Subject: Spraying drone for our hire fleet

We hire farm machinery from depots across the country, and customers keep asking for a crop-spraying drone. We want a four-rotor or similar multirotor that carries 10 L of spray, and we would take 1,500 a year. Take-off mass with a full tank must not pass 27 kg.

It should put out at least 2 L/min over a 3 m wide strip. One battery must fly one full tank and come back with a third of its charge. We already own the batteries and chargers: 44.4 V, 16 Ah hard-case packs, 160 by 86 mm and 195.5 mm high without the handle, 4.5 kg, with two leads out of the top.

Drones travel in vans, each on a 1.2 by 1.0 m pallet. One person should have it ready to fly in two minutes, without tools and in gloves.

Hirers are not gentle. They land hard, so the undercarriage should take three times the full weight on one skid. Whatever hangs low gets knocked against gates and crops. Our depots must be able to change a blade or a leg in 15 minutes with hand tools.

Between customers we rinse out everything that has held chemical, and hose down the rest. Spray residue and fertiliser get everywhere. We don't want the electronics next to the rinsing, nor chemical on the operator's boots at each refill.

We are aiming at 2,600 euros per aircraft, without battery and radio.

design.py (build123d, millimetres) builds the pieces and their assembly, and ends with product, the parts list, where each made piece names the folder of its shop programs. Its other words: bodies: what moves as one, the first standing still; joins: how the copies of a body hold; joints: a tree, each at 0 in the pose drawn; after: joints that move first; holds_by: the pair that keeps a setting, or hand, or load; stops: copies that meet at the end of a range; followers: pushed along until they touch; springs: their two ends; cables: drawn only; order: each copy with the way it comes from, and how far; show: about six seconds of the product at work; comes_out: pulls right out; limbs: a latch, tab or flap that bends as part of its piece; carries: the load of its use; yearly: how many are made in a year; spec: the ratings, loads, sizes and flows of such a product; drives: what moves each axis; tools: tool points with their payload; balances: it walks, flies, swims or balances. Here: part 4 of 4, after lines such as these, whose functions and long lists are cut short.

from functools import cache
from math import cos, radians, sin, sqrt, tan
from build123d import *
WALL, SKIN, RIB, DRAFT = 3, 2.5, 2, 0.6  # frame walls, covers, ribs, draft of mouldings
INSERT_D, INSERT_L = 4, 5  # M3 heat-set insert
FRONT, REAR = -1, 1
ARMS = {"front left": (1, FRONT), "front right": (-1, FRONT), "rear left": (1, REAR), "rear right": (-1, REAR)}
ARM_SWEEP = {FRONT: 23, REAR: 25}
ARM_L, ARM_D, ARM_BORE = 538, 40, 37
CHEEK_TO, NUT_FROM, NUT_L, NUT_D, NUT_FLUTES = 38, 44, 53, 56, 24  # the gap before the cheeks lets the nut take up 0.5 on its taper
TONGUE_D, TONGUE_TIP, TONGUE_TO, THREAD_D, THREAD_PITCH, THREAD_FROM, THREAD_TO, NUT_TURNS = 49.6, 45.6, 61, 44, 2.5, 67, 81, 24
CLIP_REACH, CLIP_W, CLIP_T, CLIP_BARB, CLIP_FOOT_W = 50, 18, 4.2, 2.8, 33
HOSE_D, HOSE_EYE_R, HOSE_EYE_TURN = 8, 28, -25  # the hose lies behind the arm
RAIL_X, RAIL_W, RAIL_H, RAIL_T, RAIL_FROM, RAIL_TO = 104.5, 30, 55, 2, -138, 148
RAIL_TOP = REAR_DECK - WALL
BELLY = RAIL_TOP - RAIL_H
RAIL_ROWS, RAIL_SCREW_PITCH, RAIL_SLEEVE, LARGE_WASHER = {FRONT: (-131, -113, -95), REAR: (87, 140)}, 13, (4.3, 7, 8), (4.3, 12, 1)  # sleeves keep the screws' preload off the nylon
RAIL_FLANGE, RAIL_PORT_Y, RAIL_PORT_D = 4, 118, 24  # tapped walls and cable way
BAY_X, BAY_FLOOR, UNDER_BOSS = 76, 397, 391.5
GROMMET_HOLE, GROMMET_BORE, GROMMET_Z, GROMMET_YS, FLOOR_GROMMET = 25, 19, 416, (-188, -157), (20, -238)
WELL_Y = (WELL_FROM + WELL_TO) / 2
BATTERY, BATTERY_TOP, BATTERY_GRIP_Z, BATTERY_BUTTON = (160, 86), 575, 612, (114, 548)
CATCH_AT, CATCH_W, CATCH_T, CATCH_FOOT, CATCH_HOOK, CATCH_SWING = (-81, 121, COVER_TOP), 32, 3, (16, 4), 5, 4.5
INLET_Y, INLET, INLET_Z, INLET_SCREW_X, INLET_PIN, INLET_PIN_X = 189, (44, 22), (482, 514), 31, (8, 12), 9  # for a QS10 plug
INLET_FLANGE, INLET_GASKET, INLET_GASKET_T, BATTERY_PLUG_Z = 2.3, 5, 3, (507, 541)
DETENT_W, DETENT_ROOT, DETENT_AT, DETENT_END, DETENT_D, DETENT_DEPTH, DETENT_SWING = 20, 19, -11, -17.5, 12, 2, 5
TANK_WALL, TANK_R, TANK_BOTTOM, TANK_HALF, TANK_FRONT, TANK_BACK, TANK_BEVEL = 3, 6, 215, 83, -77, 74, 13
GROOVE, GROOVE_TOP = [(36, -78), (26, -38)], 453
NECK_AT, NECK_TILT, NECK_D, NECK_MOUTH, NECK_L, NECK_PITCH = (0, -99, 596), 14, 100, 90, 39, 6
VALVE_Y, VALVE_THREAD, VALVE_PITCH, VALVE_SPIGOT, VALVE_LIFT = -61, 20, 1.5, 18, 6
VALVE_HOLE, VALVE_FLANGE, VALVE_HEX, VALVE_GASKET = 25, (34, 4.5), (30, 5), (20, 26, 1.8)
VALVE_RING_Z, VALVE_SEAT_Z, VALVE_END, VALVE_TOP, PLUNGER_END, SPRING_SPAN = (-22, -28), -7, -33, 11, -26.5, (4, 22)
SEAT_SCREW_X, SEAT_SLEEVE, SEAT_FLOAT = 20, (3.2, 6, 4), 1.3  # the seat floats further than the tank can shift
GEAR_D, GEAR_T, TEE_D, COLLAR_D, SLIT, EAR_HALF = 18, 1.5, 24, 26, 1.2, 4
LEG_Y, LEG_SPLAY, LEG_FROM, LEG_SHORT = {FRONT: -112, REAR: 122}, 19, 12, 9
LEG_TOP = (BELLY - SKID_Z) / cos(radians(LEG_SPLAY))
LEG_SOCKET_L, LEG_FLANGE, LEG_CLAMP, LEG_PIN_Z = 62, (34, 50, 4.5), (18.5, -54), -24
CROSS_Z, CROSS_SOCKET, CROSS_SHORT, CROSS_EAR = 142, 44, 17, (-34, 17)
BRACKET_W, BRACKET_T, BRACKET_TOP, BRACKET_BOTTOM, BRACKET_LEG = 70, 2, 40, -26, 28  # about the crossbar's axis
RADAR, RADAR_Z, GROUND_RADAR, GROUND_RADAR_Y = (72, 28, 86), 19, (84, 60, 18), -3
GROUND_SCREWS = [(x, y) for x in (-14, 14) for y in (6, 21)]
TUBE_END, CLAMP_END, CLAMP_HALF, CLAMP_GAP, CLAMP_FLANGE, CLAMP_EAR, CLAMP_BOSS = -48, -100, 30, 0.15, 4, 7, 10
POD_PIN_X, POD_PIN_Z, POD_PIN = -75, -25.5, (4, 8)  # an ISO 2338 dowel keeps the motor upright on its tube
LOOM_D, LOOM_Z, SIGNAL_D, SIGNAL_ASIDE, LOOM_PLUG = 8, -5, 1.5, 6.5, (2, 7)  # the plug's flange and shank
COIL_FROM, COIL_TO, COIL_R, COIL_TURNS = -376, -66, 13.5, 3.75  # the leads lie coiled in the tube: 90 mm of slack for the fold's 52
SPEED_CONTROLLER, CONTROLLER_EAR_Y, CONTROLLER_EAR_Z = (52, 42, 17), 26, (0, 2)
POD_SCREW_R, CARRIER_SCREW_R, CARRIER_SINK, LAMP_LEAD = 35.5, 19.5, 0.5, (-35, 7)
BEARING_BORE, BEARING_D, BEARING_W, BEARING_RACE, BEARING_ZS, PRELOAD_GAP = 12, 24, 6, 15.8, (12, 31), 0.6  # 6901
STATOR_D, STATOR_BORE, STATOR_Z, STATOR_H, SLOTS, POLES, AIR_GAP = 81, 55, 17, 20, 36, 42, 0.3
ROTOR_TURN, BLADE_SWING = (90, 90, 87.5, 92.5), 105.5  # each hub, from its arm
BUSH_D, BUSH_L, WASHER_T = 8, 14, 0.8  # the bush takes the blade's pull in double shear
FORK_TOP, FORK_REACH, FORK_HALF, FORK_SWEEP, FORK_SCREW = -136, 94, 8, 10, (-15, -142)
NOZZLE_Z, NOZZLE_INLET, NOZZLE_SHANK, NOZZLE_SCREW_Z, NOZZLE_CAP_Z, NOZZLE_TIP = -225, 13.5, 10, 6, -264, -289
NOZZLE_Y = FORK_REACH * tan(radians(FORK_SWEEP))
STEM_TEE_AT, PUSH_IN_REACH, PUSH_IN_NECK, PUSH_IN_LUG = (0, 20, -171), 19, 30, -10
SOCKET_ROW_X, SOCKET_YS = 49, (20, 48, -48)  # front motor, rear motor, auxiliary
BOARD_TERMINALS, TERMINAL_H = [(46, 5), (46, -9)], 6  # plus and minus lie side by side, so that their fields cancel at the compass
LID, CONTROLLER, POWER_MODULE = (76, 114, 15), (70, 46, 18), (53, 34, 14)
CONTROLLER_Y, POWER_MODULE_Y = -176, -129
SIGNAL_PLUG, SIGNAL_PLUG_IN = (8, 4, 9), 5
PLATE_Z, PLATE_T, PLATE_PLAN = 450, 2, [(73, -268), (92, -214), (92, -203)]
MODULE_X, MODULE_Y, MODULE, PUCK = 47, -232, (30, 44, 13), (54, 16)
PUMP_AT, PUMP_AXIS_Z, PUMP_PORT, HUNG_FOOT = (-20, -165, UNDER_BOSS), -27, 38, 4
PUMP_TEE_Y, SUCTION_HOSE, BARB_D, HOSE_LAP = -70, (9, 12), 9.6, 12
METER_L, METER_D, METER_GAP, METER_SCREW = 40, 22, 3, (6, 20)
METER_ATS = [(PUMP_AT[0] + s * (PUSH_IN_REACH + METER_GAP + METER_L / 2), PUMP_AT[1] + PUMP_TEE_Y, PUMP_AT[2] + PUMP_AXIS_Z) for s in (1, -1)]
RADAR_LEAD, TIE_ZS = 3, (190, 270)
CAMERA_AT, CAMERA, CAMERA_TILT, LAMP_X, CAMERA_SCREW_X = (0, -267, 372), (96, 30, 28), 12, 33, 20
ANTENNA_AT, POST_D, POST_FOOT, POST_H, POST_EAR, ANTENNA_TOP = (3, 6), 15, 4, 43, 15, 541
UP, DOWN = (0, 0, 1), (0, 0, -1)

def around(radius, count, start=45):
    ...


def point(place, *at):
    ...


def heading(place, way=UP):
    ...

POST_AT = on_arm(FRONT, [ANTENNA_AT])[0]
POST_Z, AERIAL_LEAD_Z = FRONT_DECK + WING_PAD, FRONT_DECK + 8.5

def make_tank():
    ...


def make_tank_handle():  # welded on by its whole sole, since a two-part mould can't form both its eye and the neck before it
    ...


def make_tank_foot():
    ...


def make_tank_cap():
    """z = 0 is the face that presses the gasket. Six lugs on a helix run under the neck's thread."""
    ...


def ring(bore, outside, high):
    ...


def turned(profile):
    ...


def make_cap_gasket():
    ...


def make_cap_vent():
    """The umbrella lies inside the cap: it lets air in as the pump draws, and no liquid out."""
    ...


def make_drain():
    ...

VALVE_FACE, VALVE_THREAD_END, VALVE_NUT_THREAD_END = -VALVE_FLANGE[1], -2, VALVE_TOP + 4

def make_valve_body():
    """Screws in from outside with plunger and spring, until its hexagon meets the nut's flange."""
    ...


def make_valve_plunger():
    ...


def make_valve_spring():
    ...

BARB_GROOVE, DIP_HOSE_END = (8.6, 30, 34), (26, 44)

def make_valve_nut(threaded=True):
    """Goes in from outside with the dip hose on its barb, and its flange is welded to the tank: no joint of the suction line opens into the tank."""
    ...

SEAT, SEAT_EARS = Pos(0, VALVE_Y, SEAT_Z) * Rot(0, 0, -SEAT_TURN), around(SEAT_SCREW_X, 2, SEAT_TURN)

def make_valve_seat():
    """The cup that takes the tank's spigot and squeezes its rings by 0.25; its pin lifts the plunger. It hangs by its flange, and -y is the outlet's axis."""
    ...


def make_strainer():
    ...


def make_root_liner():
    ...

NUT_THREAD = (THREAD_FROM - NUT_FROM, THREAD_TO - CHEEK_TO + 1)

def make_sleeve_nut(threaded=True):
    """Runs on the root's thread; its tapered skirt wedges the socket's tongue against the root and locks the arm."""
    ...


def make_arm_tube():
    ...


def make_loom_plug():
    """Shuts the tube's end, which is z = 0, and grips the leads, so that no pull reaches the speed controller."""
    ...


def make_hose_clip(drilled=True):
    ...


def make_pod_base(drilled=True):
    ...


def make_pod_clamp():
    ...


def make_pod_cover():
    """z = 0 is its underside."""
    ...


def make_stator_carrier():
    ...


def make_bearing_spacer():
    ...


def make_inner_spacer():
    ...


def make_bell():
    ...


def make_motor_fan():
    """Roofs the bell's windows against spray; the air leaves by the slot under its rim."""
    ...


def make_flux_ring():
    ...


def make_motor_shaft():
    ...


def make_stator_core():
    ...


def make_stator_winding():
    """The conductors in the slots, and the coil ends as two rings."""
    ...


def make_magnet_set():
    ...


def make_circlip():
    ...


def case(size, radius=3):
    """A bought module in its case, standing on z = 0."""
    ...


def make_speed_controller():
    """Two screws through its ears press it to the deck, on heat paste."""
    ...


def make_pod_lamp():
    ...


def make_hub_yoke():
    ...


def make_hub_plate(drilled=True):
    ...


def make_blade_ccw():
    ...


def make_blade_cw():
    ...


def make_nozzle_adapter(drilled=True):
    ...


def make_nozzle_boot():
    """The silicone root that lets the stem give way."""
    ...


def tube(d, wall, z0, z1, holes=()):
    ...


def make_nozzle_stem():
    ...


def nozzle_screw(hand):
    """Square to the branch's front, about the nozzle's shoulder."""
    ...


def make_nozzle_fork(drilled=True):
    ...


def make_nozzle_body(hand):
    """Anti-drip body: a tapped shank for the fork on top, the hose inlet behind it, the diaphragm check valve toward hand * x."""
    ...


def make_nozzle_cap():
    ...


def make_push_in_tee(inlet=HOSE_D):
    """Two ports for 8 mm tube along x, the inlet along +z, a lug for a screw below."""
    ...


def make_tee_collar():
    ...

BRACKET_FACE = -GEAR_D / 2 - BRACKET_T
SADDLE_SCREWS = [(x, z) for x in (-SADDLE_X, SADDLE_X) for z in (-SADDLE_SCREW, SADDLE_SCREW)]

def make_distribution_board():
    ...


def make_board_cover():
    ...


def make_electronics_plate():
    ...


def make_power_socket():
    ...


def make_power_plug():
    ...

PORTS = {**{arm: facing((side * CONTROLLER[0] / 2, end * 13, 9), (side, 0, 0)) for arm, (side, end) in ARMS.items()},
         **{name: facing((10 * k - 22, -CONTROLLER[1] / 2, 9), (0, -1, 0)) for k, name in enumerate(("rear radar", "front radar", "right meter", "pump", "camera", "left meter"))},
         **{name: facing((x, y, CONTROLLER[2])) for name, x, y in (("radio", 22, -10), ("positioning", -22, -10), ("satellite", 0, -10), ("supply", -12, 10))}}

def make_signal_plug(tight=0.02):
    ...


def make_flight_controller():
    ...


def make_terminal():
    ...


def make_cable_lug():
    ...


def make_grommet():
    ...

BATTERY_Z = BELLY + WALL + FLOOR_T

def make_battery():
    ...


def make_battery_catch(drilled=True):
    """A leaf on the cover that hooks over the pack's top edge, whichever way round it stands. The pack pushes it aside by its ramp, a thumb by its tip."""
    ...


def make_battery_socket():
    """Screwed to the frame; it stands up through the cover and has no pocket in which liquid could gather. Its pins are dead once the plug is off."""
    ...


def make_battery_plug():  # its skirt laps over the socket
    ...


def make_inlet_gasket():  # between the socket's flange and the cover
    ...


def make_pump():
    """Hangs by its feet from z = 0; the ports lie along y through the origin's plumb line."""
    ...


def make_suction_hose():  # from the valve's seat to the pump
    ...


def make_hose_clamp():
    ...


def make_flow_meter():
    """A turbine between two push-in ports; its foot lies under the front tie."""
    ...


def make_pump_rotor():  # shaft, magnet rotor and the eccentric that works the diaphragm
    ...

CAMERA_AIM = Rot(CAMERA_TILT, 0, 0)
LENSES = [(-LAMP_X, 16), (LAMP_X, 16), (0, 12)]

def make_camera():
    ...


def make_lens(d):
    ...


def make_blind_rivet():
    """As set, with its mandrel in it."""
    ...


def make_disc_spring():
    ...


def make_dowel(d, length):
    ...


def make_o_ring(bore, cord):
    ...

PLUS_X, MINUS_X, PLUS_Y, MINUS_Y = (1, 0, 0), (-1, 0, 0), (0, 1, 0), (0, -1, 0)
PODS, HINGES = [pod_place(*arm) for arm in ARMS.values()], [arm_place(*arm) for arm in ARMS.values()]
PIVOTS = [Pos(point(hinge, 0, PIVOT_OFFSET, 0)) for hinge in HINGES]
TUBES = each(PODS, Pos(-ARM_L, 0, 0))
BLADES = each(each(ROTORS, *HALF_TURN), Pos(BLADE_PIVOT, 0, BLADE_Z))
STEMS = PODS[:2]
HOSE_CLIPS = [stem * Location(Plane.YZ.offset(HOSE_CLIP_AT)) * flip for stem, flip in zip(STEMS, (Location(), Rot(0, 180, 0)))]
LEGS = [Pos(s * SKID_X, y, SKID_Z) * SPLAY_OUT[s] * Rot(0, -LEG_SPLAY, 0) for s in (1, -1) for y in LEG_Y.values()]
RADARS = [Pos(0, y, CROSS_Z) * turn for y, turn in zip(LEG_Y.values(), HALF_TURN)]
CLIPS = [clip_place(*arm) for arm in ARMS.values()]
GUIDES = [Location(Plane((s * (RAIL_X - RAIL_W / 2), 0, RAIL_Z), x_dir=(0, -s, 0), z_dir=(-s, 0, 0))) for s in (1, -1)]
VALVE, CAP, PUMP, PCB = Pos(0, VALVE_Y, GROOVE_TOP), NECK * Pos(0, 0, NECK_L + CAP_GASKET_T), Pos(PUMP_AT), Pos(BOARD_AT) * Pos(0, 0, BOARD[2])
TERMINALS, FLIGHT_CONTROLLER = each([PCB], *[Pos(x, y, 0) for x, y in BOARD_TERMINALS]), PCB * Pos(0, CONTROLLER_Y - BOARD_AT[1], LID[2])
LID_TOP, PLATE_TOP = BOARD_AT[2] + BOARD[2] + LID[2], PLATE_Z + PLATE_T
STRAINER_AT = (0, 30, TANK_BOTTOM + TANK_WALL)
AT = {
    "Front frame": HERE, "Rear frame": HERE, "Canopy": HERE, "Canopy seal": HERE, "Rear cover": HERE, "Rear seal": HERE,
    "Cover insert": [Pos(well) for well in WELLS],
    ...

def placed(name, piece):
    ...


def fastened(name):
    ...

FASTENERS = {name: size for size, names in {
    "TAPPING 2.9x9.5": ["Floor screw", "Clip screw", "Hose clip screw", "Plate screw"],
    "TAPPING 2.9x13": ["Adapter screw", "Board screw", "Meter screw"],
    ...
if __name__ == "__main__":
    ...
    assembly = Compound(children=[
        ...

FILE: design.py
        *placed("Root liner", make_root_liner()),  # Root liner
        *fastened("Socket screw"),  # Socket screw
        *placed("Socket washer", ring(*LARGE_WASHER)),  # Socket washer
        *fastened("Socket nut"),  # Socket nut
        *fastened("Pivot bolt"),  # Pivot bolt
        *fastened("Pivot nut"),  # Pivot nut
        *placed("Sleeve nut", make_sleeve_nut()),  # Sleeve nut

        *placed("Arm tube", make_arm_tube()),  # Arm tube
        *placed("Tube rivet", make_blind_rivet()),  # Tube rivet
        *placed("Hinge grommet", make_grommet()),  # Hinge grommet
        *placed("Loom plug", make_loom_plug()),  # Loom plug
        *placed("Hose clip", make_hose_clip()),  # Hose clip
        *fastened("Hose clip screw"),  # Hose clip screw
        *placed("Pod base", make_pod_base()),  # Pod base
        *placed("Pod clamp", make_pod_clamp()),  # Pod clamp
        *placed("Pod lamp", make_pod_lamp()),  # Pod lamp
        *placed("Stator carrier", make_stator_carrier()),  # Stator carrier
        *placed("Bell", make_bell()),  # Bell
        *placed("Motor fan", make_motor_fan()),  # Motor fan
        *placed("Motor shaft", make_motor_shaft()),  # Motor shaft
        *fastened("Pod clamp screw"),  # Pod clamp screw
        *placed("Pod pin", make_dowel(*POD_PIN)),  # Pod pin
        *placed("Pod cover", make_pod_cover()),  # Pod cover
        *fastened("Pod cover screw"),  # Pod cover screw
        *placed("Speed controller", make_speed_controller()),  # Speed controller
        *fastened("Controller screw"),  # Controller screw
        *fastened("Carrier screw"),  # Carrier screw
        *placed("Bearing outer ring", ring(BEARING_RACE + 0.1, BEARING_D, BEARING_W)),  # Bearing outer ring
        *placed("Bearing inner ring", ring(BEARING_BORE, BEARING_RACE, BEARING_W)),  # Bearing inner ring
        *placed("Bearing spacer", make_bearing_spacer()),  # Bearing spacer
        *placed("Inner spacer", make_inner_spacer()),  # Inner spacer
        *placed("Preload spring", ring(BEARING_BORE + 0.3, BEARING_RACE, PRELOAD_GAP + 0.2)),  # Preload spring
        *placed("Stator core", make_stator_core()),  # Stator core
        *placed("Stator winding", make_stator_winding()),  # Stator winding
        *placed("Magnet set", make_magnet_set()),  # Magnet set
        *placed("Flux ring", make_flux_ring()),  # Flux ring
        *placed("Circlip", make_circlip()),  # Circlip
        *placed("Hub yoke", make_hub_yoke()),  # Hub yoke
        *placed("Hub plate", make_hub_plate()),  # Hub plate
        *fastened("Hub screw"),  # Hub screw
        *fastened("Hub plate screw"),  # Hub plate screw
        *placed("Blade CW", make_blade_cw()),  # Blade CW
        *placed("Blade CCW", make_blade_ccw()),  # Blade CCW
        *placed("Blade washer", ring(BUSH_D + 0.4, 16, WASHER_T)),  # Blade washer
        *placed("Blade spring", make_disc_spring()),  # Blade spring
        *placed("Blade bush", ring(5.2, BUSH_D - 0.02, BUSH_L)),  # Blade bush
        *fastened("Blade bolt"),  # Blade bolt
        *placed("Nozzle adapter", make_nozzle_adapter()),  # Nozzle adapter
        *placed("Nozzle boot", make_nozzle_boot()),  # Nozzle boot
        *placed("Nozzle stem", make_nozzle_stem()),  # Nozzle stem
        *placed("Nozzle fork", make_nozzle_fork()),  # Nozzle fork
        *placed("Outer nozzle body", make_nozzle_body(1)),  # Outer nozzle body
        *placed("Inner nozzle body", make_nozzle_body(-1)),  # Inner nozzle body
        *placed("Nozzle cap", make_nozzle_cap()),  # Nozzle cap
        *fastened("Nozzle screw"),  # Nozzle screw
        *fastened("Adapter screw"),  # Adapter screw
        *fastened("Boot screw"),  # Boot screw
        *fastened("Boot nut"),  # Boot nut
        *fastened("Fork screw"),  # Fork screw
        *fastened("Fork nut"),  # Fork nut
        *placed("Stem tee", make_push_in_tee()),  # Stem tee
        *placed("Pump tee", make_push_in_tee(12)),  # Pump tee
        *fastened("Stem tee screw"),  # Stem tee screw
        *placed("Tee collar", make_tee_collar()),  # Tee collar
        *placed("Tank", make_tank()),  # Tank
        *placed("Tank handle", make_tank_handle()),  # Tank handle
        *placed("Tank cap", make_tank_cap()),  # Tank cap
        *placed("Cap vent", make_cap_vent()),  # Cap vent
        *placed("Cap gasket", make_cap_gasket()),  # Cap gasket
        *placed("Tank foot", make_tank_foot()),  # Tank foot
        *placed("Drain", make_drain()),  # Drain
        *placed("Strainer", make_strainer()),  # Strainer
        *placed("Valve body", make_valve_body()),  # Valve body
        *placed("Valve plunger", make_valve_plunger()),  # Valve plunger
        *placed("Valve nut", make_valve_nut()),  # Valve nut
        *placed("Valve spring", make_valve_spring()),  # Valve spring
        *placed("Valve gasket", ring(*VALVE_GASKET)),  # Valve gasket
        *placed("Plunger ring", make_o_ring(7, 2.5)),  # Plunger ring
        *placed("Spigot ring", make_o_ring(15, 2)),  # Spigot ring
        *placed("Valve seat", make_valve_seat()),  # Valve seat
        *fastened("Seat screw"),  # Seat screw
        *placed("Seat insert", tube(INSERT_D, 0.5, -INSERT_L, 0)),  # Seat insert
        *placed("Seat sleeve", ring(*SEAT_SLEEVE)),  # Seat sleeve
        *placed("Seat washer", ring(SEAT_SLEEVE[0], *LARGE_WASHER[1:])),  # Seat washer
        *placed("Dip hose", ring(*SUCTION_HOSE, DIP_HOSE_END[1] - DIP_HOSE_END[0])),  # Dip hose
        *placed("Dip hose clamp", make_hose_clamp()),  # Dip hose clamp
        *placed("Flow meter", make_flow_meter()),  # Flow meter
        *placed("Meter hose", ring(5, HOSE_D, 2 * HOSE_LAP + METER_GAP)),  # Meter hose
        *fastened("Meter screw"),  # Meter screw
        *placed("Pump", make_pump()),  # Pump
        *placed("Pump rotor", make_pump_rotor()),  # Pump rotor
        *fastened("Pump screw"),  # Pump screw
        *placed("Suction hose", make_suction_hose()),  # Suction hose
        *placed("Pump hose", ring(*SUCTION_HOSE, 24)),  # Pump hose
        *placed("Hose clamp", make_hose_clamp()),  # Hose clamp
        *placed("Battery", make_battery()),  # Battery
        *placed("Battery socket", make_battery_socket()),  # Battery socket
        *placed("Battery plug", make_battery_plug()),  # Battery plug
        *placed("Inlet gasket", make_inlet_gasket()),  # Inlet gasket
        *placed("Battery catch", make_battery_catch()),  # Battery catch
        *fastened("Catch screw"),  # Catch screw
        *fastened("Battery socket screw"),  # Battery socket screw
        *placed("Distribution board", make_distribution_board()),  # Distribution board
        *placed("Board cover", make_board_cover()),  # Board cover
        *fastened("Board screw"),  # Board screw
        *placed("Power socket", make_power_socket()),  # Power socket
        *placed("Power plug", make_power_plug()),  # Power plug
        *placed("Terminal", make_terminal()),  # Terminal
        *placed("Cable lug", make_cable_lug()),  # Cable lug
        *placed("Terminal washer", ring(5.3, 10, 0.5)),  # Terminal washer
        *fastened("Terminal screw"),  # Terminal screw
        *placed("Flight controller", make_flight_controller()),  # Flight controller
        *placed("Signal plug", make_signal_plug()),  # Signal plug
        *placed("Power module", case(POWER_MODULE)),  # Power module
        *placed("Electronics plate", make_electronics_plate()),  # Electronics plate
        *fastened("Plate screw"),  # Plate screw
        *placed("Radio receiver", case(MODULE)),  # Radio receiver
        *placed("Positioning module", case(MODULE)),  # Positioning module
        *placed("Satellite receiver", turned([(0, 0), (PUCK[0] / 2, 0), (PUCK[0] / 2, PUCK[1] - 5), (PUCK[0] / 2 - 6, PUCK[1]), (0, PUCK[1])])),  # Satellite receiver
        *placed("Camera", make_camera()),  # Camera
        *fastened("Camera screw"),  # Camera screw
        *placed("Lamp lens", make_lens(LENSES[0][1])),  # Lamp lens
        *placed("Camera lens", make_lens(LENSES[2][1])),  # Camera lens
    ])


# ---------------------------------------------------------------- product
def named(*pieces, part=0, of=1):
    """The names of the copies of pieces, or of one equal share of each."""
    return [f"{p}-{k + 1}" for p in pieces for k in range(len(AT[p])) if k * of // len(AT[p]) == part]


def pairs(how, many, few):
    """Joins each copy of one piece to its own copy of the other."""
    count = len(AT[few])
    return [[copy, f"{few}-{k + 1}", how] for k in range(count) for copy in named(many, part=k, of=count)]


def put(copies, way=UP, travel=60, **more):
    return {"put": [copies] if isinstance(copies, str) else copies, "from": way, "travel": travel, **more}


def fit(*pieces, part=0, of=1, travel=20):
    """Steps that bring copies in along their own axes."""
    steps = {}
    for copy in named(*pieces, part=part, of=of):
        piece, _, number = copy.rpartition("-")
        steps.setdefault((piece, tuple(round(v, 6) for v in heading(AT[piece][int(number) - 1]))), []).append(copy)
    return [put(copies, way, travel) for (_, way), copies in steps.items()]


def group(name, first, steps, way=UP, travel=60, **more):
    return [{"group": name, "steps": [{"put": [first]}, *steps]}, put("@" + name, way, travel, **more)]


def made(material, finish, *names, **more):
    return {name: {"folder": name.lower().replace(" ", "_"), "material": material, "finish": finish, **more} for name in names}


def bought(what, material, finish, grams, **more):
    return {"bought": what, "material": material, "finish": finish, "grams": grams, **more}


def thread(male, d, pitch, a, b):
    return {"male": male, "d": d, "pitch": pitch, "from": a, "to": b}


def run(d, finish, *corners):
    """A cable along a line of corners, each a point on the frame or (body, point), bent at over three diameters."""
    bodies, points = zip(*[(c[0], Vector(c[1])) if isinstance(c, tuple) and isinstance(c[0], str) else ("frame", Vector(c)) for c in corners])
    ways = [(b - a).normalized() for a, b in zip(points, points[1:])]
    through = [[bodies[0], points[0], ways[0]]]
    for k in range(1, len(points) - 1):
        room = [(points[k] - points[j]).length * (0.95 if j in (0, len(points) - 1) else 0.49) for j in (k - 1, k + 1)]
        reach = min(3.2 * d * tan(radians(ways[k - 1].get_angle(ways[k]) / 2)) + 1, *room)
        through += [[bodies[k], points[k] - ways[k - 1] * reach, ways[k - 1]], [bodies[k], points[k] + ways[k] * reach, ways[k]]]
    return {"d": d, "finish": finish, "through": [*through, [bodies[-1], points[-1], ways[-1]]]}


def on(body, place, *points):
    return [(body, point(place, *p)) for p in points]


def from_port(name, straight=5):
    """The first two corners of a lead that is plugged into the flight controller."""
    return [point(FLIGHT_CONTROLLER * PORTS[name], 0, 0, SIGNAL_PLUG[2] - SIGNAL_PLUG_IN + out) for out in (0, straight)]


def gear_side(k):
    out, steps = (PLUS_X, MINUS_X)[k], []
    for n, way in ((2 * k + 1, MINUS_Y), (2 * k + 2, PLUS_Y)):
        up = heading(LEGS[n - 1])
        steps += [put(f"Skid tee-{n}", way, 210), put(f"Skid sleeve-{n}", way, 160), put(f"Leg-{n}", up), put(f"Crossbar tee-{n}", up, 280), *[put(tie, up, 200) for tie in named("Cable tie", part=n - 3, of=2)], put(f"Leg socket-{n}", up, 70)]
    steps += fit("Skid bolt", "Skid nut", "Skid tee screw", "Skid tee nut", "Leg locating screw", "Leg clamp screw", "Leg clamp nut", part=k, of=2, travel=35)
    return group(f"skid {k + 1}", f"Skid-{k + 1}", steps, out)


def arm_steps(k):
    n, out, share = k + 1, heading(PODS[k], PLUS_X), {"part": k, "of": 4}
    bearing = lambda m: put([f"Bearing outer ring-{m}", f"Bearing inner ring-{m}"], DOWN, 40)
    rotor = group(f"rotor {n}", f"Bell-{n}", [put(f"Motor shaft-{n}"), put(f"Flux ring-{n}", DOWN), put(f"Magnet set-{n}", DOWN), put(f"Motor fan-{n}")])
    pod = group(f"pod {n}", f"Stator carrier-{n}", [bearing(2 * n), put([f"Bearing spacer-{n}", f"Inner spacer-{n}"], DOWN), bearing(2 * n - 1), put([f"Stator core-{n}", f"Stator winding-{n}"]), put(f"Preload spring-{n}"), *rotor, put(f"Circlip-{n}", DOWN, 10),
                                                     put(f"Pod base-{n}", DOWN), *fit("Carrier screw", "Pod pin", **share), put(f"Speed controller-{n}", DOWN), *fit("Controller screw", travel=30, **share), put(f"Pod cover-{n}", DOWN),
                                                     *fit("Pod cover screw", **share), put(f"Pod lamp-{n}", DOWN)], DOWN)
    hose_clip = [put(f"Hose clip-{n}", out, 260), *fit("Hose clip screw", part=k, of=2)] if k < 2 else []
    tube = [put(f"Arm tube-{n}", out, 90), put(f"Sleeve nut-{n}", out, 470), *fit("Tube rivet", **share), *hose_clip, *fit("Loom plug", **share)]
    return [*group(f"arm {n}", f"Root liner-{n}", [put(f"Arm root-{n}", out, 170), *tube, *pod, put(f"Pod clamp-{n}"), *fit("Pod clamp screw", **share)], out, 90), *fit("Pivot bolt", travel=65, **share), *fit("Pivot nut", **share)]


def nozzle_steps(k):
    n, share = k + 1, {"part": k, "of": 2}
    return [put(f"Nozzle adapter-{n}", DOWN), *fit("Adapter screw", **share), put(f"Nozzle boot-{n}", DOWN), put(f"Nozzle stem-{n}", DOWN), *fit("Boot screw", "Boot nut", travel=30, **share), put(f"Nozzle fork-{n}", DOWN),
            *fit("Fork screw", "Fork nut", **share), put(named(*NOZZLE_BODIES, **share), DOWN, 20), *fit("Nozzle screw", **share), put(named("Nozzle cap", **share), DOWN, 20), put(named("Stem tee", "Tee collar", **share), heading(STEMS[k], PLUS_Y)),
            *fit("Stem tee screw", **share)]


def coil(body, pod, radius, turn):
    """The service loop: it opens from a radius over its first turn, and closes to it over its last."""
    ease = lambda turns: sin(radians(90 * min(turns, 1))) ** 2

    def at(turns):
        r = radius + (COIL_R - radius) * ease(turns) * ease(COIL_TURNS - turns)
        (y, z), = around(r, 1, turn - 360 * turns)
        return point(pod, COIL_FROM + (COIL_TO - COIL_FROM) * turns / COIL_TURNS, y, z + LOOM_Z * (1 - ease(COIL_TURNS - turns)))

    return [[body, at(n / 8), (at(n / 8 + 0.01) - at(n / 8 - 0.01)).normalized()] for n in range(1, round(8 * COIL_TURNS))]


def arm_cables(k, arm):
    side, end = ARMS[arm]
    body, x, plug, controller = f"{arm} arm", side * SOCKET_ROW_X, point(AT["Power plug"][k], 0, 0, 9), -SPEED_CONTROLLER[0] / 2
    y = GROMMET_YS[end == REAR]
    rail = [(x, y, GROMMET_Z + 4.5), (side * RAIL_X, y, GROMMET_Z + 4.5), *[(side * RAIL_X, RAIL_PORT_Y - 5, z) for z in (403, 461)], point(HINGES[k], -52, 0, 0)]
    inside = [(x, y, GROMMET_Z), (side * 90, y, GROMMET_Z)] if end == FRONT else rail

    def to_pod(d, finish, corners, aside, turn):
        cable = run(d, finish, *corners, point(TUBES[k], -20, 0, -aside), *on(body, PODS[k], (20 - ARM_L, 0, -aside), (COIL_FROM, 0, -aside)))
        last = run(d, finish, *on(body, PODS[k], (COIL_TO, aside, LOOM_Z), (TUBE_END + 5, aside, LOOM_Z), (controller, aside, -3)))
        return {**cable, "through": [*cable["through"], *coil(body, PODS[k], aside, turn), *last["through"]]}

    loom = to_pod(LOOM_D, "black rubber", [plug, (x, plug.Y, 474), (x, y, 474), *inside], 0, 90)
    signal = to_pod(SIGNAL_D, "white plastic", [*from_port(arm), (side * 60, y - 4, GROMMET_Z), *[Vector(p) + (4 * side, -3, -4) for p in inside[1:]]], SIGNAL_ASIDE, -90)
    phases = [run(5, "black rubber", *on(body, PODS[k], (controller, w, 5), (-37, w, 4), (-36, w, STATOR_Z - 2.3))) for w in (-5.2, 0, 5.2)]
    u, v = LAMP_LEAD
    lamp = run(1.5, "black rubber", *on(body, PODS[k], (controller, v, -6), (u, v, -6), (u, v, -23.5), (-45, v, -23.5)))
    return [loom, *phases, signal, lamp]


def hoses(k, arm):
    side, body, (_, y, z) = ARMS[arm][0], f"{arm} arm", STEM_TEE_AT
    start = Vector(METER_ATS[k]) + (side * (METER_L / 2 - HOSE_LAP + 2), 0, 0)
    main = run(HOSE_D, BLACK, start, start + (side * 24, 0, 0), (side * 135, -185, BELLY - 10), *on(body, STEMS[k], (-470, side * 28, -30)),
               *on(body, HOSE_CLIPS[k], *[(*around(HOSE_EYE_R, 1, HOSE_EYE_TURN)[0], side * along) for along in (-90, 90)]), *on(body, STEMS[k], (-110, side * 18, -28), (0, y, -40), (0, y, z + PUSH_IN_NECK - 8)))
    return [main, *[run(HOSE_D, BLACK, *on(body, STEMS[k], (s * (PUSH_IN_REACH - 8), y, z), (s * 27, y, z), *[(s * FORK_REACH, NOZZLE_Y + NOZZLE_INLET, NOZZLE_Z + up) for up in (21, -9)])) for s in (1, -1)]]


def battery_leads(pole):
    """Plus and minus run side by side through the left rail."""
    lug, top, x = point(AT["Cable lug"][pole < 0], 18, 0, 0.6), BATTERY_TOP - 3, pole * INLET_PIN_X
    port, z = RAIL_X - 3.7 * pole, 446 + 3.6 * pole
    loop, down, over = 69.7 - 3.7 * pole, INLET_Y - 4 - 4 * pole, 569 - 4 * pole
    return [run(7, RED if pole > 0 else "black rubber", lug, (BAY_X - 3, GROMMET_YS[1] + 4.3 * pole, lug.Z), (port + 2.7, GROMMET_YS[1] + 3.7 * pole, lug.Z), (port, RAIL_PORT_Y + 3, 395), (port, RAIL_PORT_Y + 3, z + 6),
                (91, 152, z), (91, INLET_Y + 10, z), (x, INLET_Y + 10, z), (x, INLET_Y + 2, INLET_Z[0])),
            run(7, RED, *on("battery", Location(), (loop, 108, top), (loop, 108, 619), (loop, down, 619), (loop, down, over), (x, INLET_Y, over), (x, INLET_Y, BATTERY_PLUG_Z[1])))]


def through_floor(dx, dy):
    """Corners that take a lead down through the floor's grommet."""
    return [(FLOOR_GROMMET[0] + dx, FLOOR_GROMMET[1] + dy, z) for z in (LID_TOP + 8, UNDER_BOSS - 4)]


def radar_lead(k):
    """Along the crossbar, up the right leg and under the rail to the controller's bus."""
    y, gland, leg = list(LEG_Y.values())[k] + 14, point(RADARS[k], -20, BRACKET_FACE - 9, RADAR_Z + RADAR[2] / 2 + 13), LEGS[2 + k]
    up_leg = [point(leg, *p) for p in ((-9, -15, 145), *[(0, -(GEAR_D + RADAR_LEAD) / 2, z) for z in (TIE_ZS[0] - 12, TIE_ZS[1] + 15)], (-9, -14.5, LEG_TOP - LEG_SOCKET_L - 5), (-18, -14, LEG_TOP - 22))]
    return run(RADAR_LEAD, "black rubber", gland, gland + Vector(0, 0, 10), (-50, y, gland.Z + 10), (-55, y, CROSS_Z + 8), *up_leg, *[(-TANK_HALF - 4, s * 85, BELLY - 3) for s in (1, -1) if k], (-70 + 5 * k, -150, BELLY - 8),
               *[(-48 + 4 * k, v, UNDER_BOSS - 4) for v in (-196, FLOOR_GROMMET[1] - 4 + 4 * k)], *through_floor(-4 - 3 * k, 4 * k - 4)[::-1], *from_port(("front radar", "rear radar")[k], 9)[::-1])


def avionics_leads():
    """Supply of the power module and the pump; the controller's leads to pump, flow meters, camera and receivers; the height radar's drop from the bus."""
    left, right = (point(plug, 0, 0, 9) for plug in AT["Power plug"][4:])
    high, radar, module = PLATE_Z - 5, RADAR[0] / 2 + 3, LID_TOP + POWER_MODULE[2]
    supply, pulses = through_floor(-1, 6.5), through_floor(3.5, 5)
    to_motor = lambda down, x: [*down, (x, *down[1][1:]), *[(x, y, BELLY + 0.5) for y in (down[1][1], PUMP_AT[1] - 21.6)]]
    to_meter = lambda k, down: [down[0], (*down[1][:2], BELLY + 7), *[(METER_ATS[k][0] + 6, METER_ATS[k][1], z) for z in (BELLY + 7, METER_ATS[k][2] + 8.5)[not k:]]]
    return [run(3, RED, left, (left.X, left.Y, high), (14, -197, high), (14, POWER_MODULE_Y, high + 2), (14, POWER_MODULE_Y, module)),
            run(3, "black rubber", *from_port("supply", 12), (-12, POWER_MODULE_Y, module + 20), (-12, POWER_MODULE_Y, module)),
            run(3.5, "black rubber", right, (right.X, right.Y, high), (-30, -210, high), (-30, -210, GROMMET_Z), (*supply[0][:2], GROMMET_Z), *to_motor(supply, 48)[1:]),
            run(2, "white plastic", *from_port("pump"), *to_motor(pulses, 54)),
            *[run(2, "black rubber", *from_port(name), *to_meter(k, through_floor(dx, dy))) for k, (name, dx, dy) in enumerate((("left meter", 7, 1), ("right meter", -1, -7.5)))],
            run(3, "black rubber", *from_port("camera"), *through_floor(3, -2), point(Pos(CAMERA_AT) * CAMERA_AIM, 23, CAMERA[1] / 2, 6)),
            *[run(2, "black rubber", *from_port(name, 15), (x, -198, PLATE_TOP + 6), (x, y, PLATE_TOP + 6)) for name, x, y in (("radio", MODULE_X + 8, MODULE_BACK), ("positioning", -MODULE_X, MODULE_BACK), ("satellite", 1, MODULE_BACK + 2))],
            run(2.5, "black rubber", *on("frame", RADARS[0], (-radar, BRACKET_FACE - 4, -14), (-radar - 13, BRACKET_FACE - 4, -14), (-radar - 13, BRACKET_FACE - 4, -34), (-GROUND_RADAR[0] / 2, BRACKET_FACE - 4, -34)))]


def aerial_lead(side):  # silicone seals it in the frame's wall
    x, y, rear = side * POST_AT[0], POST_AT[1], MODULE_BACK
    return run(2, "black rubber", (x, y, POST_Z + POST_H - 8), (x, y, AERIAL_LEAD_Z), (side * 118, y, AERIAL_LEAD_Z), (side * 96, y + 2, AERIAL_LEAD_Z + 2), (side * 70, y + 2, 482), (6 * side - MODULE_X, y + 2, 482),
               (6 * side - MODULE_X, rear - 8, 482), (6 * side - MODULE_X, rear - 8, PLATE_TOP + MODULE[2]))


NYLON, BLACK, ANODISED, ORANGE, WHITE, RED = "PA6-GF30", "#242426 plastic", "#28282a anodised", "#f57c14 plastic", "#e4e4e4 plastic", "#c82828 plastic"
STATOR = "wound stator 8120 for a brushless outrunner motor, 36 slots, class H, 100 KV, 44.4 V 2700 W"
BATTERY_UNIT = "lithium battery pack 12S 44.4 V 16 Ah 25 C in a hard case, with protection board, fuse and thermistor"
PUMP_UNIT = "brushless motor 48 V 150 W with diaphragm pump head 5 L/min 3.5 bar, IP67"
STEM_TEE, CAMERA_UNIT = "push-in tee for 8 mm tube, 10 bar", "FPV camera with two LED lamps 12 V 6 W"
NOZZLE_BODIES = ["Outer nozzle body", "Inner nozzle body"]
ON_ARM = ["Arm root", "Root liner", "Arm tube", "Tube rivet", "Loom plug", "Pod pin", "Controller screw", "Pod base", "Pod clamp", "Pod clamp screw", "Pod cover", "Pod cover screw", "Pod lamp", "Speed controller", "Stator carrier", "Carrier screw", "Bearing outer ring", "Bearing spacer", "Stator core", "Stator winding"]
ON_FRONT_ARM = ["Hose clip", "Hose clip screw", "Nozzle adapter", "Adapter screw", "Nozzle boot", "Boot screw", "Boot nut", "Nozzle stem", "Nozzle fork", "Fork screw", "Fork nut", *NOZZLE_BODIES, "Nozzle screw", "Nozzle cap", "Stem tee", "Stem tee screw", "Tee collar"]
ON_ROTOR = ["Bell", "Motor fan", "Preload spring", "Blade spring", "Flux ring", "Magnet set", "Motor shaft", "Circlip", "Bearing inner ring", "Inner spacer", "Hub yoke", "Hub screw", "Hub plate", "Hub plate screw", "Blade washer", "Blade bush", "Blade bolt"]
BLADE_COPIES = [*named("Blade CW", part=0, of=2), *named("Blade CCW"), *named("Blade CW", part=1, of=2)]
BLADE_NAMES = [f"{arm} blade {n}" for arm in ARMS for n in (1, 2)]
SPIN = dict(zip(ARMS, (-1, 1, 1, -1)))
FOLD = {arm: 90 + ARM_SWEEP[end] for arm, (_, end) in ARMS.items()}
NUT_OFF = 360 * NUT_TURNS
MODULE_BACK = MODULE_Y + MODULE[1] / 2


def before_folding(arm):
    """Its nut is run off; a front arm waits for the rear arm of its side."""
    rear = arm.replace("front", "rear")
    return {f"{arm} nut": NUT_OFF, **({f"{rear} nut": NUT_OFF, f"{rear} fold": FOLD[rear]} if rear != arm else {})}


product = {
    "name": "Folding 10 L crop-spraying quadcopter",
    "yearly": 1500,
    "pieces": {
        **made(NYLON, BLACK, "Front frame", "Rear frame", "Leg socket", "Skid tee", "Crossbar tee", "Radar saddle", "Antenna post", "Pod cover", "Nozzle adapter", "Nozzle fork", "Blade CW", "Blade CCW", "Hinge socket", "Arm clip", "Hose clip", "Motor fan", "Battery catch"),
        **made(NYLON, BLACK, "Arm root", threads=[thread(True, THREAD_D, THREAD_PITCH, (THREAD_TO - 0.3, 0, 0), (THREAD_FROM, 0, 0))]),
        **made(NYLON, BLACK, "Sleeve nut", threads=[thread(False, THREAD_D, THREAD_PITCH, *[(0, 0, z) for z in NUT_THREAD])]),
        **made("PA6", BLACK, "Tank guide"),
        **made("PC-ABS", ORANGE, "Canopy", "Rear cover"),
        **made("PC-ABS V0", BLACK, "Board cover"),
        **made("silicone", "black rubber", "Canopy seal", "Rear seal", "Nozzle boot", "Loom plug"),
        **made("rubber EPDM", "black rubber", "Cap gasket"),
        **made("foam", "black rubber", "Skid sleeve", "Inlet gasket"),
        **made("HDPE", WHITE, "Tank", "Tank handle"),
        **made("HDPE", BLACK, "Tank foot"),
        **made("PP", BLACK, "Tank cap"),
        **made("acetal (POM)", BLACK, "Valve plunger", "Valve seat"),
        **made("acetal (POM)", BLACK, "Valve body", threads=[thread(True, VALVE_THREAD, VALVE_PITCH, (0, 0, VALVE_TOP), (0, 0, VALVE_THREAD_END))]),
        **made("HDPE", BLACK, "Valve nut", threads=[thread(False, VALVE_THREAD, VALVE_PITCH, (0, 0, 0), (0, 0, VALVE_NUT_THREAD_END))]),
        **made("aluminium 6061-T6", ANODISED, "Rail", "Leg", "Skid", "Crossbar", "Nozzle stem", "Bell", "Hub yoke", "Hub plate", "Front tie", "Rear tie", "Front brace"),
        **made("aluminium 6061-T6", "aluminium", "Stator carrier", "Bearing spacer", "Inner spacer", "Root liner"),
        **made("aluminium 5052-H32", ANODISED, "Battery floor", "Radar bracket"),
        **made("aluminium A380", "#28282a paint", "Pod base", "Pod clamp"),
        **made("mild steel S235", "#28282a paint", "Flux ring"),
        **made("stainless steel 420", "stainless steel", "Motor shaft"),
        **made("stainless steel 304", "stainless steel", "Valve spring"),
        **made("phenolic laminate", BLACK, "Electronics plate"),
        **made("FR4", "#1c5a32 plastic", "Distribution board"),
        **{name: {"bought": size, "material": "stainless steel 304", "finish": "stainless steel" if name in ("Pod clamp screw", "Hub screw", "Hub plate screw") else "blackened steel"} for name, size in FASTENERS.items()},
        **{name: {"bought": "INSERT M3x5"} for name in ("Cover insert", "Post insert", "Frame insert", "Seat insert")},
        "Terminal washer": {"bought": "DIN137 M5"}, "Pod pin": {"bought": "ISO2338 4x8", "material": "stainless steel 304"},
        **{name: bought(f"large washer ISO 7093 {size} x 1, stainless", "stainless steel 304", "blackened steel", 0.8) for name, size in (("Rail washer", "M4, 12"), ("Socket washer", "M4, 12"))},
        "Seat washer": bought("penny washer M3, 12 x 1, stainless", "stainless steel 304", "stainless steel", 0.8),
        "Rail sleeve": bought("aluminium round spacer M4 x 8, plain, outside 7", "aluminium", "aluminium", 0.5), "Seat sleeve": bought("round spacer M3 x 4, plain, outside 6", "stainless steel 304", "stainless steel", 0.6),
        "Tube rivet": bought("blind rivet 4 x 10, dome, stainless, grip 4.5 to 6.5", "stainless steel 304", "blackened steel", 1.5, set=True),
        "Preload spring": bought("wave spring washer 12.3 x 15.8 x 0.2, 1.2 high when free, 20 N", "spring steel", "blackened spring steel", 0.2, flexible=True),
        "Bearing outer ring": {"bought": "BEARING 6901"}, "Bearing inner ring": {"bought": "BEARING 6901"},
        "Spigot ring": {"bought": "ORING 15x2", "material": "rubber FKM"}, "Plunger ring": {"bought": "ORING 7x2.5", "material": "rubber FKM"},
        "Circlip": bought("shaft circlip DIN 471 12 x 1, groove 11.5 x 1.1", "spring steel", "blackened spring steel", 0.5, flexible=True),
        "Arm tube": bought("carbon fibre tube 40 x 37, cut 405 long and drilled", "carbon fibre", "#2c2c2e plastic", 114),
        "Stator core": bought(STATOR, "electrical steel M270-35A", "steel", 265), "Stator winding": bought(STATOR, "copper", "copper", 125),
        "Magnet set": bought("rotor magnet ring for an 8120 motor, NdFeB N42SH, 42 poles", "NdFeB", "nickel", 58),
        "Speed controller": bought("potted FOC speed controller 44.4 V 80 A", "epoxy", BLACK, 70),
        "Pod lamp": bought("LED navigation lamp 5 V 0.5 W", "PC", "#d8d8d8 plastic", 4),
        "Blade washer": bought("ptfe washer M8, 8.4 x 16 x 0.8", "PTFE", WHITE, 0.25),
        "Blade spring": bought("disc spring DIN 2093 C, 16 x 8.2 x 0.4, 154 N", "stainless spring steel 301", "stainless steel", 0.47, flexible=True),
        "Blade bush": bought("hardened dowel sleeve 8 g6 x 5.2 x 14", "stainless steel 420", "stainless steel", 3.1),
        **{name: bought(f"anti-drip spray nozzle holder, {word}-hand, 8 mm push-in inlet", "acetal (POM)", BLACK, 22, threads=[thread(False, 3, 0.5, *[point(nozzle_screw(hand), 0, 0, z) for z in (-3, -12.8)])])
           for name, word, hand in zip(NOZZLE_BODIES, ("right", "left"), (1, -1))},
        "Nozzle cap": bought("bayonet nozzle cap with flat-fan tip 110-015", "acetal (POM)", "#2cb42c plastic", 8),
        "Stem tee": bought(STEM_TEE, "acetal (POM)", BLACK, 11), "Tee collar": bought(STEM_TEE, "acetal (POM)", "#1c28c8 plastic", 0.4),
        "Pump tee": bought("push-in reducing tee for 12 and 8 mm tube, 10 bar", "acetal (POM)", BLACK, 14),
        "Pump hose": bought("polyurethane hose 12 x 9, 24 long", "TPU", "clear", 2), "Suction hose": bought("polyurethane hose 12 x 9, 67 long", "TPU", "clear", 5, flexible=True),
        "Flow meter": bought("turbine flow meter 0.3 to 3 L/min, 5 V, push-in ports for 8 mm tube, 10 bar", "acetal (POM)", BLACK, 16), "Meter hose": bought("polyurethane tube 8 x 5, 27 long", "TPU", BLACK, 1),
        "Dip hose": bought("polyurethane hose 12 x 9, its clamped end", "TPU", "clear", 1.1), "Dip hose clamp": bought("ear clamp 13.3 x 7, a hose clip", "stainless steel 316", "stainless steel", 2),
        "Hose clamp": bought("ear clamp 13.3 x 7, a hose clip", "stainless steel 304", "stainless steel", 2), "Cable tie": bought("cable tie 2.5 x 100, nylon, 80 N", "PA6", BLACK, 0.3, flexible=True),
        "Pump": bought(PUMP_UNIT, NYLON, BLACK, 308), "Pump rotor": bought(PUMP_UNIT, "steel", "steel", 80),
        "Cap vent": bought("umbrella vent valve 19 mm", "rubber EPDM", "black rubber", 1),
        "Drain": bought("spin-weld drain spigot 20 mm with cap", "HDPE", BLACK, 15),
        "Strainer": bought("weighted suction strainer for 12 mm hose", "stainless steel 316", "stainless steel", 25),
        "Valve gasket": bought("flat sealing ring 20 x 26 x 1.8", "rubber EPDM", "black rubber", 1),
        **{name: bought("rubber grommet, blind, slit, for a 25 mm hole, 25 x 19, 3 mm panel", "rubber", "black rubber", 2.5, flexible=True) for name in ("Grommet", "Hinge grommet")},
        "Battery": bought(BATTERY_UNIT, "PC-ABS", "#2c2c30 plastic", 4500),
        "Battery plug": bought("anti-spark plug QS10 with hood, two poles, 180 A, 400 A peak, for 16 mm2", "PA6", BLACK, 60), "Battery socket": bought("panel socket QS10, two poles, 180 A, 400 A peak, for 16 mm2", "PA6", BLACK, 60),
        "Signal plug": bought("keyed signal plug, 1.25 mm pitch, four poles", "PA6", WHITE, 0.3),
        "Power socket": bought("board socket XT60, two poles", "PA6", "#f0c818 plastic", 4), "Power plug": bought("plug XT60, two poles", "PA6", "#f0c818 plastic", 3),
        "Terminal": bought("board screw terminal M5, 250 A", "brass C360", "tin", 4, threads=[thread(False, 5, 0.8, (0, 0, 0), (0, 0, TERMINAL_H))]),
        "Cable lug": bought("ring terminal M5, 16 mm2", "copper", "tin", 4),
        "Flight controller": bought("flight controller with gyros and barometer 5 V 3 W", "aluminium", ANODISED, 87),
        "Power module": bought("fused power module 44.4 V to 5 V and 12 V", "aluminium", ANODISED, 41),
        "Radio receiver": bought("radio and video link receiver 12 V 2 W", "ABS", "#50525c plastic", 20),
        "Positioning module": bought("two-antenna RTK module 5 V 2 W", "aluminium", ANODISED, 35),
        "Satellite receiver": bought("satellite receiver with compass 5 V 0.5 W", "ABS", BLACK, 40),
        "Antenna": bought("helical RTK antenna", "ABS", BLACK, 25),
        "Camera": bought(CAMERA_UNIT, "ABS", "#18181a plastic", 70), "Lamp lens": bought(CAMERA_UNIT, "PC", "#d0d0b8 plastic", 1), "Camera lens": bought(CAMERA_UNIT, "glass", "#8c7c8c plastic", 1),
        "Obstacle radar": bought("obstacle radar 24 GHz 12 V 2 W", "ABS", BLACK, 110, threads=[thread(False, 3, 0.5, (x, BRACKET_FACE, z), (x, BRACKET_FACE - 8, z)) for x, z in SADDLE_SCREWS]),
        "Ground radar": bought("height radar 24 GHz 12 V 2 W", "ABS", BLACK, 85, threads=[thread(False, 3, 0.5, (x, y, BRACKET_BOTTOM), (x, y, BRACKET_BOTTOM - 8)) for x, y in GROUND_SCREWS]),
    },
    "bodies": {
        "frame": ["Front frame-1"],
        **{f"{arm} arm": named(*ON_ARM, part=k, of=4) + named(*ON_FRONT_ARM, part=k, of=2) for k, arm in enumerate(ARMS)},
        **{f"{arm} nut": [f"Sleeve nut-{k + 1}"] for k, arm in enumerate(ARMS)},
        **{f"{arm} rotor": named(*ON_ROTOR, part=k, of=4) for k, arm in enumerate(ARMS)},
        **{name: [copy] for name, copy in zip(BLADE_NAMES, BLADE_COPIES)},
        "tank": named("Tank", "Tank handle", "Tank foot", "Drain", "Strainer", "Valve body", "Valve nut", "Valve gasket", "Valve spring", "Spigot ring", "Dip hose", "Dip hose clamp"),
        "cap": named("Tank cap", "Cap gasket", "Cap vent"),
        "plunger": named("Valve plunger", "Plunger ring"),
        "battery": named("Battery", "Battery plug"),  # the plug hangs on the pack's leads, and is pulled first
        "pump rotor": named("Pump rotor"),
    },
    "joins": [
        *[[insert, frame, "press"] for k, frame in enumerate(("Front frame-1", "Rear frame-1")) for insert in named("Cover insert", part=k, of=2)], *pairs("press", "Post insert", "Front frame"),
        *pairs("press", "Seat insert", "Front frame"), *pairs("press", "Frame insert", "Rear frame"),
        *pairs("glue", "Antenna", "Antenna post"),  # each screws onto an SMA jack that is bonded into its post
        *pairs("clamp", "Skid tee", "Leg"), *pairs("clamp", "Leg socket", "Leg"), *pairs("clamp", "Crossbar tee", "Leg"), *[[f"Crossbar tee-{k + 1}", f"Crossbar-{k % 2 + 1}", "clamp"] for k in range(4)],
        *pairs("press", "Skid sleeve", "Skid"), *pairs("clamp", "Radar saddle", "Crossbar"),
        *pairs("glue", "Arm tube", "Arm root"), *pairs("clamp", "Pod clamp", "Arm tube"), *pairs("clamp", "Pod base", "Arm tube"), *[[f"Hose clip-{n}", f"Arm tube-{n}", "clamp"] for n in (1, 2)],
        *pairs("overmould", "Arm root", "Root liner"), *pairs("press", "Pod pin", "Pod base"), *pairs("press", "Loom plug", "Arm tube"), *pairs("stake", "Tube rivet", "Arm root"),
        *pairs("glue", "Pod lamp", "Pod base"), *pairs("glue", "Stator core", "Stator carrier"), *pairs("press", "Bearing outer ring", "Stator carrier"),
        *pairs("press", "Motor shaft", "Bell"), *pairs("glue", "Motor fan", "Bell"), *pairs("glue", "Magnet set", "Flux ring"),
        *pairs("press", "Flux ring", "Bell"),  # pressed on with retaining compound, which alone holds 100 N m
        *pairs("glue", "Blade bolt", "Hub yoke"),  # tightened hard on the bush, with thread locker

        *pairs("clamp", "Nozzle fork", "Nozzle stem"), *[[f"Cable tie-{k + 1}", f"Leg-{3 + k // 2}", "clamp"] for k in range(4)],
        *[[f"{name}-{k + 1}", f"Nozzle cap-{2 * k + n + 1}", "press"] for n, name in enumerate(NOZZLE_BODIES) for k in range(2)],  # the caps lock by a bayonet
        *pairs("weld", "Tank handle", "Tank"), *pairs("weld", "Tank foot", "Tank"), *pairs("weld", "Drain", "Tank"), *pairs("weld", "Valve nut", "Tank"), *pairs("rests", "Strainer", "Tank"), *pairs("press", "Cap gasket", "Tank cap"),
        *pairs("press", "Plunger ring", "Valve plunger"), *pairs("press", "Dip hose", "Valve nut"), *pairs("clamp", "Dip hose clamp", "Dip hose"), *pairs("press", "Pump hose", "Pump"),
        *pairs("press", "Pump hose", "Pump tee"), *pairs("press", "Meter hose", "Pump tee"), *pairs("press", "Meter hose", "Flow meter"),  # the fittings' collets grip them
        *pairs("press", "Suction hose", "Pump"), *pairs("press", "Suction hose", "Valve seat"), *[[clamp, hose, "clamp"] for clamp, hose in zip(named("Hose clamp"), ("Suction hose-1", "Suction hose-1", "Pump hose-1"))],
        *pairs("solder", "Power socket", "Distribution board"), *pairs("solder", "Terminal", "Distribution board"),
        *pairs("press", "Power plug", "Power socket"), *pairs("press", "Signal plug", "Flight controller"),  # held by their sprung pins, and pulled by hand
        *[[module, "Board cover-1", "glue"] for module in named("Flight controller", "Power module")], *[[module, "Electronics plate-1", "glue"] for module in named("Radio receiver", "Positioning module", "Satellite receiver")],
    ],
    "joints": [
        *[{"name": f"{arm} fold", "type": "hinge", "on": "frame", "moves": f"{arm} arm", "at": pivot.position, "axis": heading(hinge), "range": [0, FOLD[arm]], "after": before_folding(arm)} for arm, hinge, pivot in zip(ARMS, HINGES, PIVOTS)],
        # A nut leaves its thread after six turns, and is slid the rest of the way
        *[{"name": f"{arm} nut", "type": "screw", "on": f"{arm} arm", "moves": f"{arm} nut", "at": point(hinge, NUT_FROM, 0, 0), "axis": heading(hinge, PLUS_X), "pitch": THREAD_PITCH, "range": [0, NUT_OFF], "comes_out": True} for arm, hinge in zip(ARMS, HINGES)],
        *[{"name": f"{arm} rotor", "type": "hinge", "on": f"{arm} arm", "moves": f"{arm} rotor", "at": point(pod, 0, 0, STATOR_Z + STATOR_H / 2), "axis": UP} for arm, pod in zip(ARMS, PODS)],
        *[{"name": name, "type": "hinge", "on": f"{list(ARMS)[k // 2]} rotor", "moves": name, "at": BLADES[k].position, "axis": UP, "range": [-BLADE_SWING, BLADE_SWING], "holds_by": [f"Blade washer-{2 * k + 2}", BLADE_COPIES[k]]} for k, name in enumerate(BLADE_NAMES)],
        {"name": "pump", "type": "hinge", "on": "frame", "moves": "pump rotor", "at": point(PUMP, 56, 0, PUMP_AXIS_Z), "axis": PLUS_X},
        {"name": "tank", "type": "slide", "on": "frame", "moves": "tank", "at": VALVE.position, "axis": UP, "range": [0, 420], "comes_out": True, "after": {f"detent {n}": DETENT_SWING for n in (1, 2)}, "holds_by": "hand"},
        {"name": "valve", "type": "slide", "on": "tank", "moves": "plunger", "at": VALVE.position, "axis": UP, "range": [-VALVE_LIFT, 0]},
        {"name": "cap", "type": "screw", "on": "tank", "moves": "cap", "at": CAP.position, "axis": heading(CAP), "pitch": NECK_PITCH, "range": [0, 1440], "comes_out": True},  # free after a turn, then lifted
        {"name": "battery", "type": "slide", "on": "frame", "moves": "battery", "at": (0, WELL_Y, BATTERY_Z), "axis": UP, "range": [0, 150], "comes_out": True, "after": {"battery catch": CATCH_SWING}, "holds_by": "hand"},
    ],
    "limbs": [*[{"name": f"clip jaw {k + 1}", "of": f"Arm clip-{k + 1}", "box": [(-30, 9, -CLIP_W), (28, 30, CLIP_W)], "at": point(clip, -20, 9, 0), "axis": heading(clip), "range": [0, 6]} for k, clip in enumerate(CLIPS)],
              *[{"name": f"detent {k + 1}", "of": f"Tank guide-{k + 1}", "box": [(-DETENT_W / 2 - 0.5, DETENT_END - 0.5, -1), (DETENT_W / 2 + 0.5, DETENT_ROOT - 0.5, 10)], "at": point(guide, 0, DETENT_ROOT - 0.5, SKIN / 2),
                 "axis": heading(guide, PLUS_X), "range": [0, DETENT_SWING]} for k, guide in enumerate(GUIDES)],
              {"name": "battery catch", "of": "Battery catch-1", "box": [(-8, -CATCH_W, 8), (8, CATCH_W, 100)], "at": point(Pos(CATCH_AT), -CATCH_T / 2, 0, 8), "axis": MINUS_Y, "range": [0, CATCH_SWING]}],
    "followers": [{"joint": "valve", "between": ["Valve plunger-1", "Valve seat-1"], "toward": -1}, {"joint": "battery catch", "between": ["Battery catch-1", "Battery-1"], "toward": -1},
                  *[{"joint": f"detent {n}", "between": [f"Tank guide-{n}", "Tank-1"], "toward": -1} for n in (1, 2)],
                  *[{"joint": f"clip jaw {k + 1}", "between": [f"Arm clip-{k + 1}", f"Arm tube-{(k + 2) % 4 + 1}"], "toward": -1} for k in range(4)]],
    "springs": [{"copy": "Valve spring-1", "from": ["tank", point(VALVE, 0, 0, SPRING_SPAN[1])], "to": ["plunger", point(VALVE, 0, 0, SPRING_SPAN[0])]}],
    "stops": [stop for k, arm in enumerate(ARMS) for stop in ({"joint": f"{arm} fold", "at": 0, "between": [f"Arm root-{k + 1}", f"Hinge socket-{k + 1}"]},
                                                              {"joint": f"{arm} fold", "at": FOLD[arm], "between": [f"Arm tube-{k + 1}", f"Arm clip-{(k + 2) % 4 + 1}"]})],
    # 100 rpm/V is 0.095 N m/A: 26 A rated, for 66 N of lift at 3000 rpm. A full pack, 50.4 V, drives 55 A through 0.1 ohm, for 140 N at 4350 rpm;
    # at 44.4 V it is 46 A, for 116 N at 3980 rpm
    "drives": [*[{"joint": f"{arm} rotor", "by": [f"Stator core-{k + 1}", f"Magnet set-{k + 1}"], "rated": 2.5, "peak": 5.2, "speed": 26100, "brake": False} for k, arm in enumerate(ARMS)],
               {"joint": "pump", "by": ["Pump-1", "Pump rotor-1"], "rated": 0.2, "peak": 0.35, "speed": 18000, "brake": False}],
    "tools": [{"on": "Tank-1", "at": (0, 0, RAIL_TOP), "payload_kg": 10}],
    "balances": True,
    "carries": [{"on": ["Tank-1"], "newtons": 100}],
    # Supply rails
    #   44.4 V, 86 A hovering at 27 kg and 95 A at 29, 225 A peak: battery, 180 A anti-spark plug (the isolator), a pair of 16 mm2 leads through the left rail, M5 terminals, distribution board
    #   44.4 V, 55 A peak: an XT60 and a sleeved pair of 12 AWG silicone cores, beside the signal lead, to each pod's 80 A controller, which feeds three phases and the pod's lamp
    #   44.4 V, 2.5 A: a 5 A fuse and the right auxiliary XT60 to the pump, whose own driver takes the flight controller's pulses
    #   5 V and 12 V, 2 A: a 5 A fuse, left auxiliary XT60, power module, flight controller; from there, by keyed plugs, receivers, camera, radars and the two flow meters, which set the dose and tell when the tank is dry
    #   There is no stop button: the radio disarms the motors
    "cables": [
        *[cable for k, arm in enumerate(ARMS) for cable in arm_cables(k, arm)], *battery_leads(1), *battery_leads(-1),
        *[hose for k, arm in enumerate(list(ARMS)[:2]) for hose in hoses(k, arm)],
        run(12, "clear", *on("tank", Location(), (0, VALVE_Y, GROOVE_TOP + DIP_HOSE_END[1]), (0, VALVE_Y, 540), (0, STRAINER_AT[1], 540), (0, STRAINER_AT[1], STRAINER_AT[2] + 30))),  # the dip hose beyond its clamped end, down to the strainer's barb
        radar_lead(0), radar_lead(1), aerial_lead(1), aerial_lead(-1), *avionics_leads(),
    ],
    "order": [
        {"put": ["Front frame-1"]}, put(named("Cover insert", part=0, of=2), UP, 10), *fit("Post insert", "Seat insert", "Grommet", travel=10), put(named("Rail"), DOWN, 70),
        put("Rear frame-1", UP, 70), put(named("Cover insert", part=1, of=2), UP, 10), *fit("Frame insert", "Rail sleeve"), put("Front brace-1"), *fit("Front rail screw", "Rail washer", "Rear rail screw"),
        put("Battery floor-1", UP, 130), *fit("Floor screw", "Tank guide", "Guide screw"),
        *[put(f"Arm clip-{k + 1}", (side, 0, 0), 20) for k, (side, _) in enumerate(ARMS.values())], *fit("Clip screw"),
        put(named("Hinge socket", part=0, of=2), DOWN, 70), put(named("Hinge socket", part=1, of=2), UP, 70), put("Front tie-1", DOWN), put("Rear tie-1"),
        *fit("Socket washer", "Socket screw", "Socket nut", "Tie screw", "Hinge grommet", travel=80),
        put(named("Pump", "Pump rotor"), DOWN, 80), *fit("Pump screw"), *group("suction", "Suction hose-1", [put("Hose clamp-1", heading(SEAT, PLUS_Y), 15), put("Hose clamp-2", MINUS_Y, 15), put("Valve seat-1", heading(SEAT, PLUS_Y), 30)], PLUS_Y, 80),
        *fit("Seat sleeve", "Seat washer", "Seat screw"), put("Pump hose-1", MINUS_Y, 15), put("Hose clamp-3", MINUS_Y, 30), put("Pump tee-1", MINUS_Y, 15),
        *[put(f"{piece}-{k + 1}", way, 14) for piece in ("Meter hose", "Flow meter") for k, way in enumerate((PLUS_X, MINUS_X))], *fit("Meter screw"),
        put(named("Camera", "Lamp lens", "Camera lens"), DOWN), *fit("Camera screw"),
        {"group": "landing gear", "steps": [*gear_side(0), put(named("Crossbar"), MINUS_X), *gear_side(1), *fit("Crossbar screw", "Crossbar nut", travel=35)]}, put("@landing gear", DOWN), *fit("Leg socket screw"),
        *group("height radar", "Radar bracket-1", [put("Ground radar-1", DOWN), *fit("Ground radar screw")], MINUS_Y), put("Radar bracket-2", PLUS_Y),
        *[step for k, way in enumerate((-1, 1)) for step in (put(f"Obstacle radar-{k + 1}", (0, way, 0), 20), put(named("Radar saddle", part=k, of=2), (0, -way, 0), 30))], *fit("Saddle screw", travel=50),
        *[step for k in range(4) for step in arm_steps(k)], *nozzle_steps(0), *nozzle_steps(1),
        *group("board", "Distribution board-1", fit("Power socket", "Terminal")), *fit("Board cover", "Board screw", "Cable lug", "Terminal washer", "Terminal screw", "Power plug", "Flight controller", "Power module", travel=30), *fit("Signal plug", travel=8),
        *fit("Electronics plate", "Plate screw", "Radio receiver", "Positioning module", "Satellite receiver", "Antenna post", "Post screw", "Antenna", "Canopy seal", "Canopy",
             "Battery socket", "Battery socket screw", "Inlet gasket", "Rear seal", "Rear cover", "Cover screw", "Battery catch", "Catch screw", travel=40),
        *fit("Hub yoke", "Hub screw", "Blade bush"), put(named("Blade washer")[::2]), put(BLADE_COPIES), put(named("Blade washer")[1::2]), *[put(named("Blade spring")[k::2]) for k in (0, 1)], *fit("Hub plate", "Hub plate screw", "Blade bolt"),
        *group("tank", "Tank-1", [put("Tank handle-1"), put(named("Tank foot", "Drain"), DOWN), {"put": ["Strainer-1"], "path": [(0, 0, 260), (0, VALVE_Y - STRAINER_AT[1], 0), (0, 0, -320)]},
                                  *group("dip hose", "Valve nut-1", [put("Dip hose-1"), put("Dip hose clamp-1")], DOWN, 300),
                                  *group("valve", "Valve body-1", [put(named("Spigot ring"), DOWN, 20), put("Valve gasket-1"), *group("plunger", "Valve plunger-1", [put("Plunger ring-1", DOWN)]), put("Valve spring-1")], DOWN, 300),
                                  *group("cap", "Tank cap-1", [put("Cap gasket-1", heading(CAP, DOWN), 30), put("Cap vent-1", heading(CAP, DOWN), 35)], heading(CAP), 30, lead=NECK_PITCH, at=CAP.position)], UP, 420),
        put(named("Battery", "Battery plug"), UP, 300),
    ],
    "show": [{"move": {**{f"{arm} rotor": 1440 * way for arm, way in SPIN.items()}, "pump": 1440}, "seconds": 2.8, "steady": True},
             {"move": {**{f"{arm} nut": NUT_OFF for arm in ARMS if "rear" in arm}, **{name: (-85, 85)[k % 2] for k, name in enumerate(BLADE_NAMES)}}, "seconds": 0.6},
             {"move": {f"{arm} fold": FOLD[arm] for arm in ARMS if "rear" in arm}, "seconds": 1},
             {"move": {f"{arm} nut": NUT_OFF for arm in ARMS if "front" in arm}, "seconds": 0.4},
             {"move": {f"{arm} fold": FOLD[arm] for arm in ARMS if "front" in arm}, "seconds": 1},
             {"move": {f"{arm} rotor": (1440 + (125 if "front" in arm else 150)) * way for arm, way in SPIN.items()}, "seconds": 0.6}],
    # 27 kg at take-off less 10 kg of liquid; a rotor lifts 150 N at most
    "spec": {"grams": 17000, "volts": 44.4, "loads": [{"on": pod, "newtons": 150, "way": UP} for pod in named("Pod base")[::2]],
             "flows": [{"of": "water", "bar": 0.1, "in": point(VALVE, 0, 0, SPRING_SPAN[1] + 16), "out": point(PUMP, 0, PUMP_PORT - 4, PUMP_AXIS_Z), "open": {"valve": 0}, "shut": {"valve": -VALVE_LIFT}}]},
}
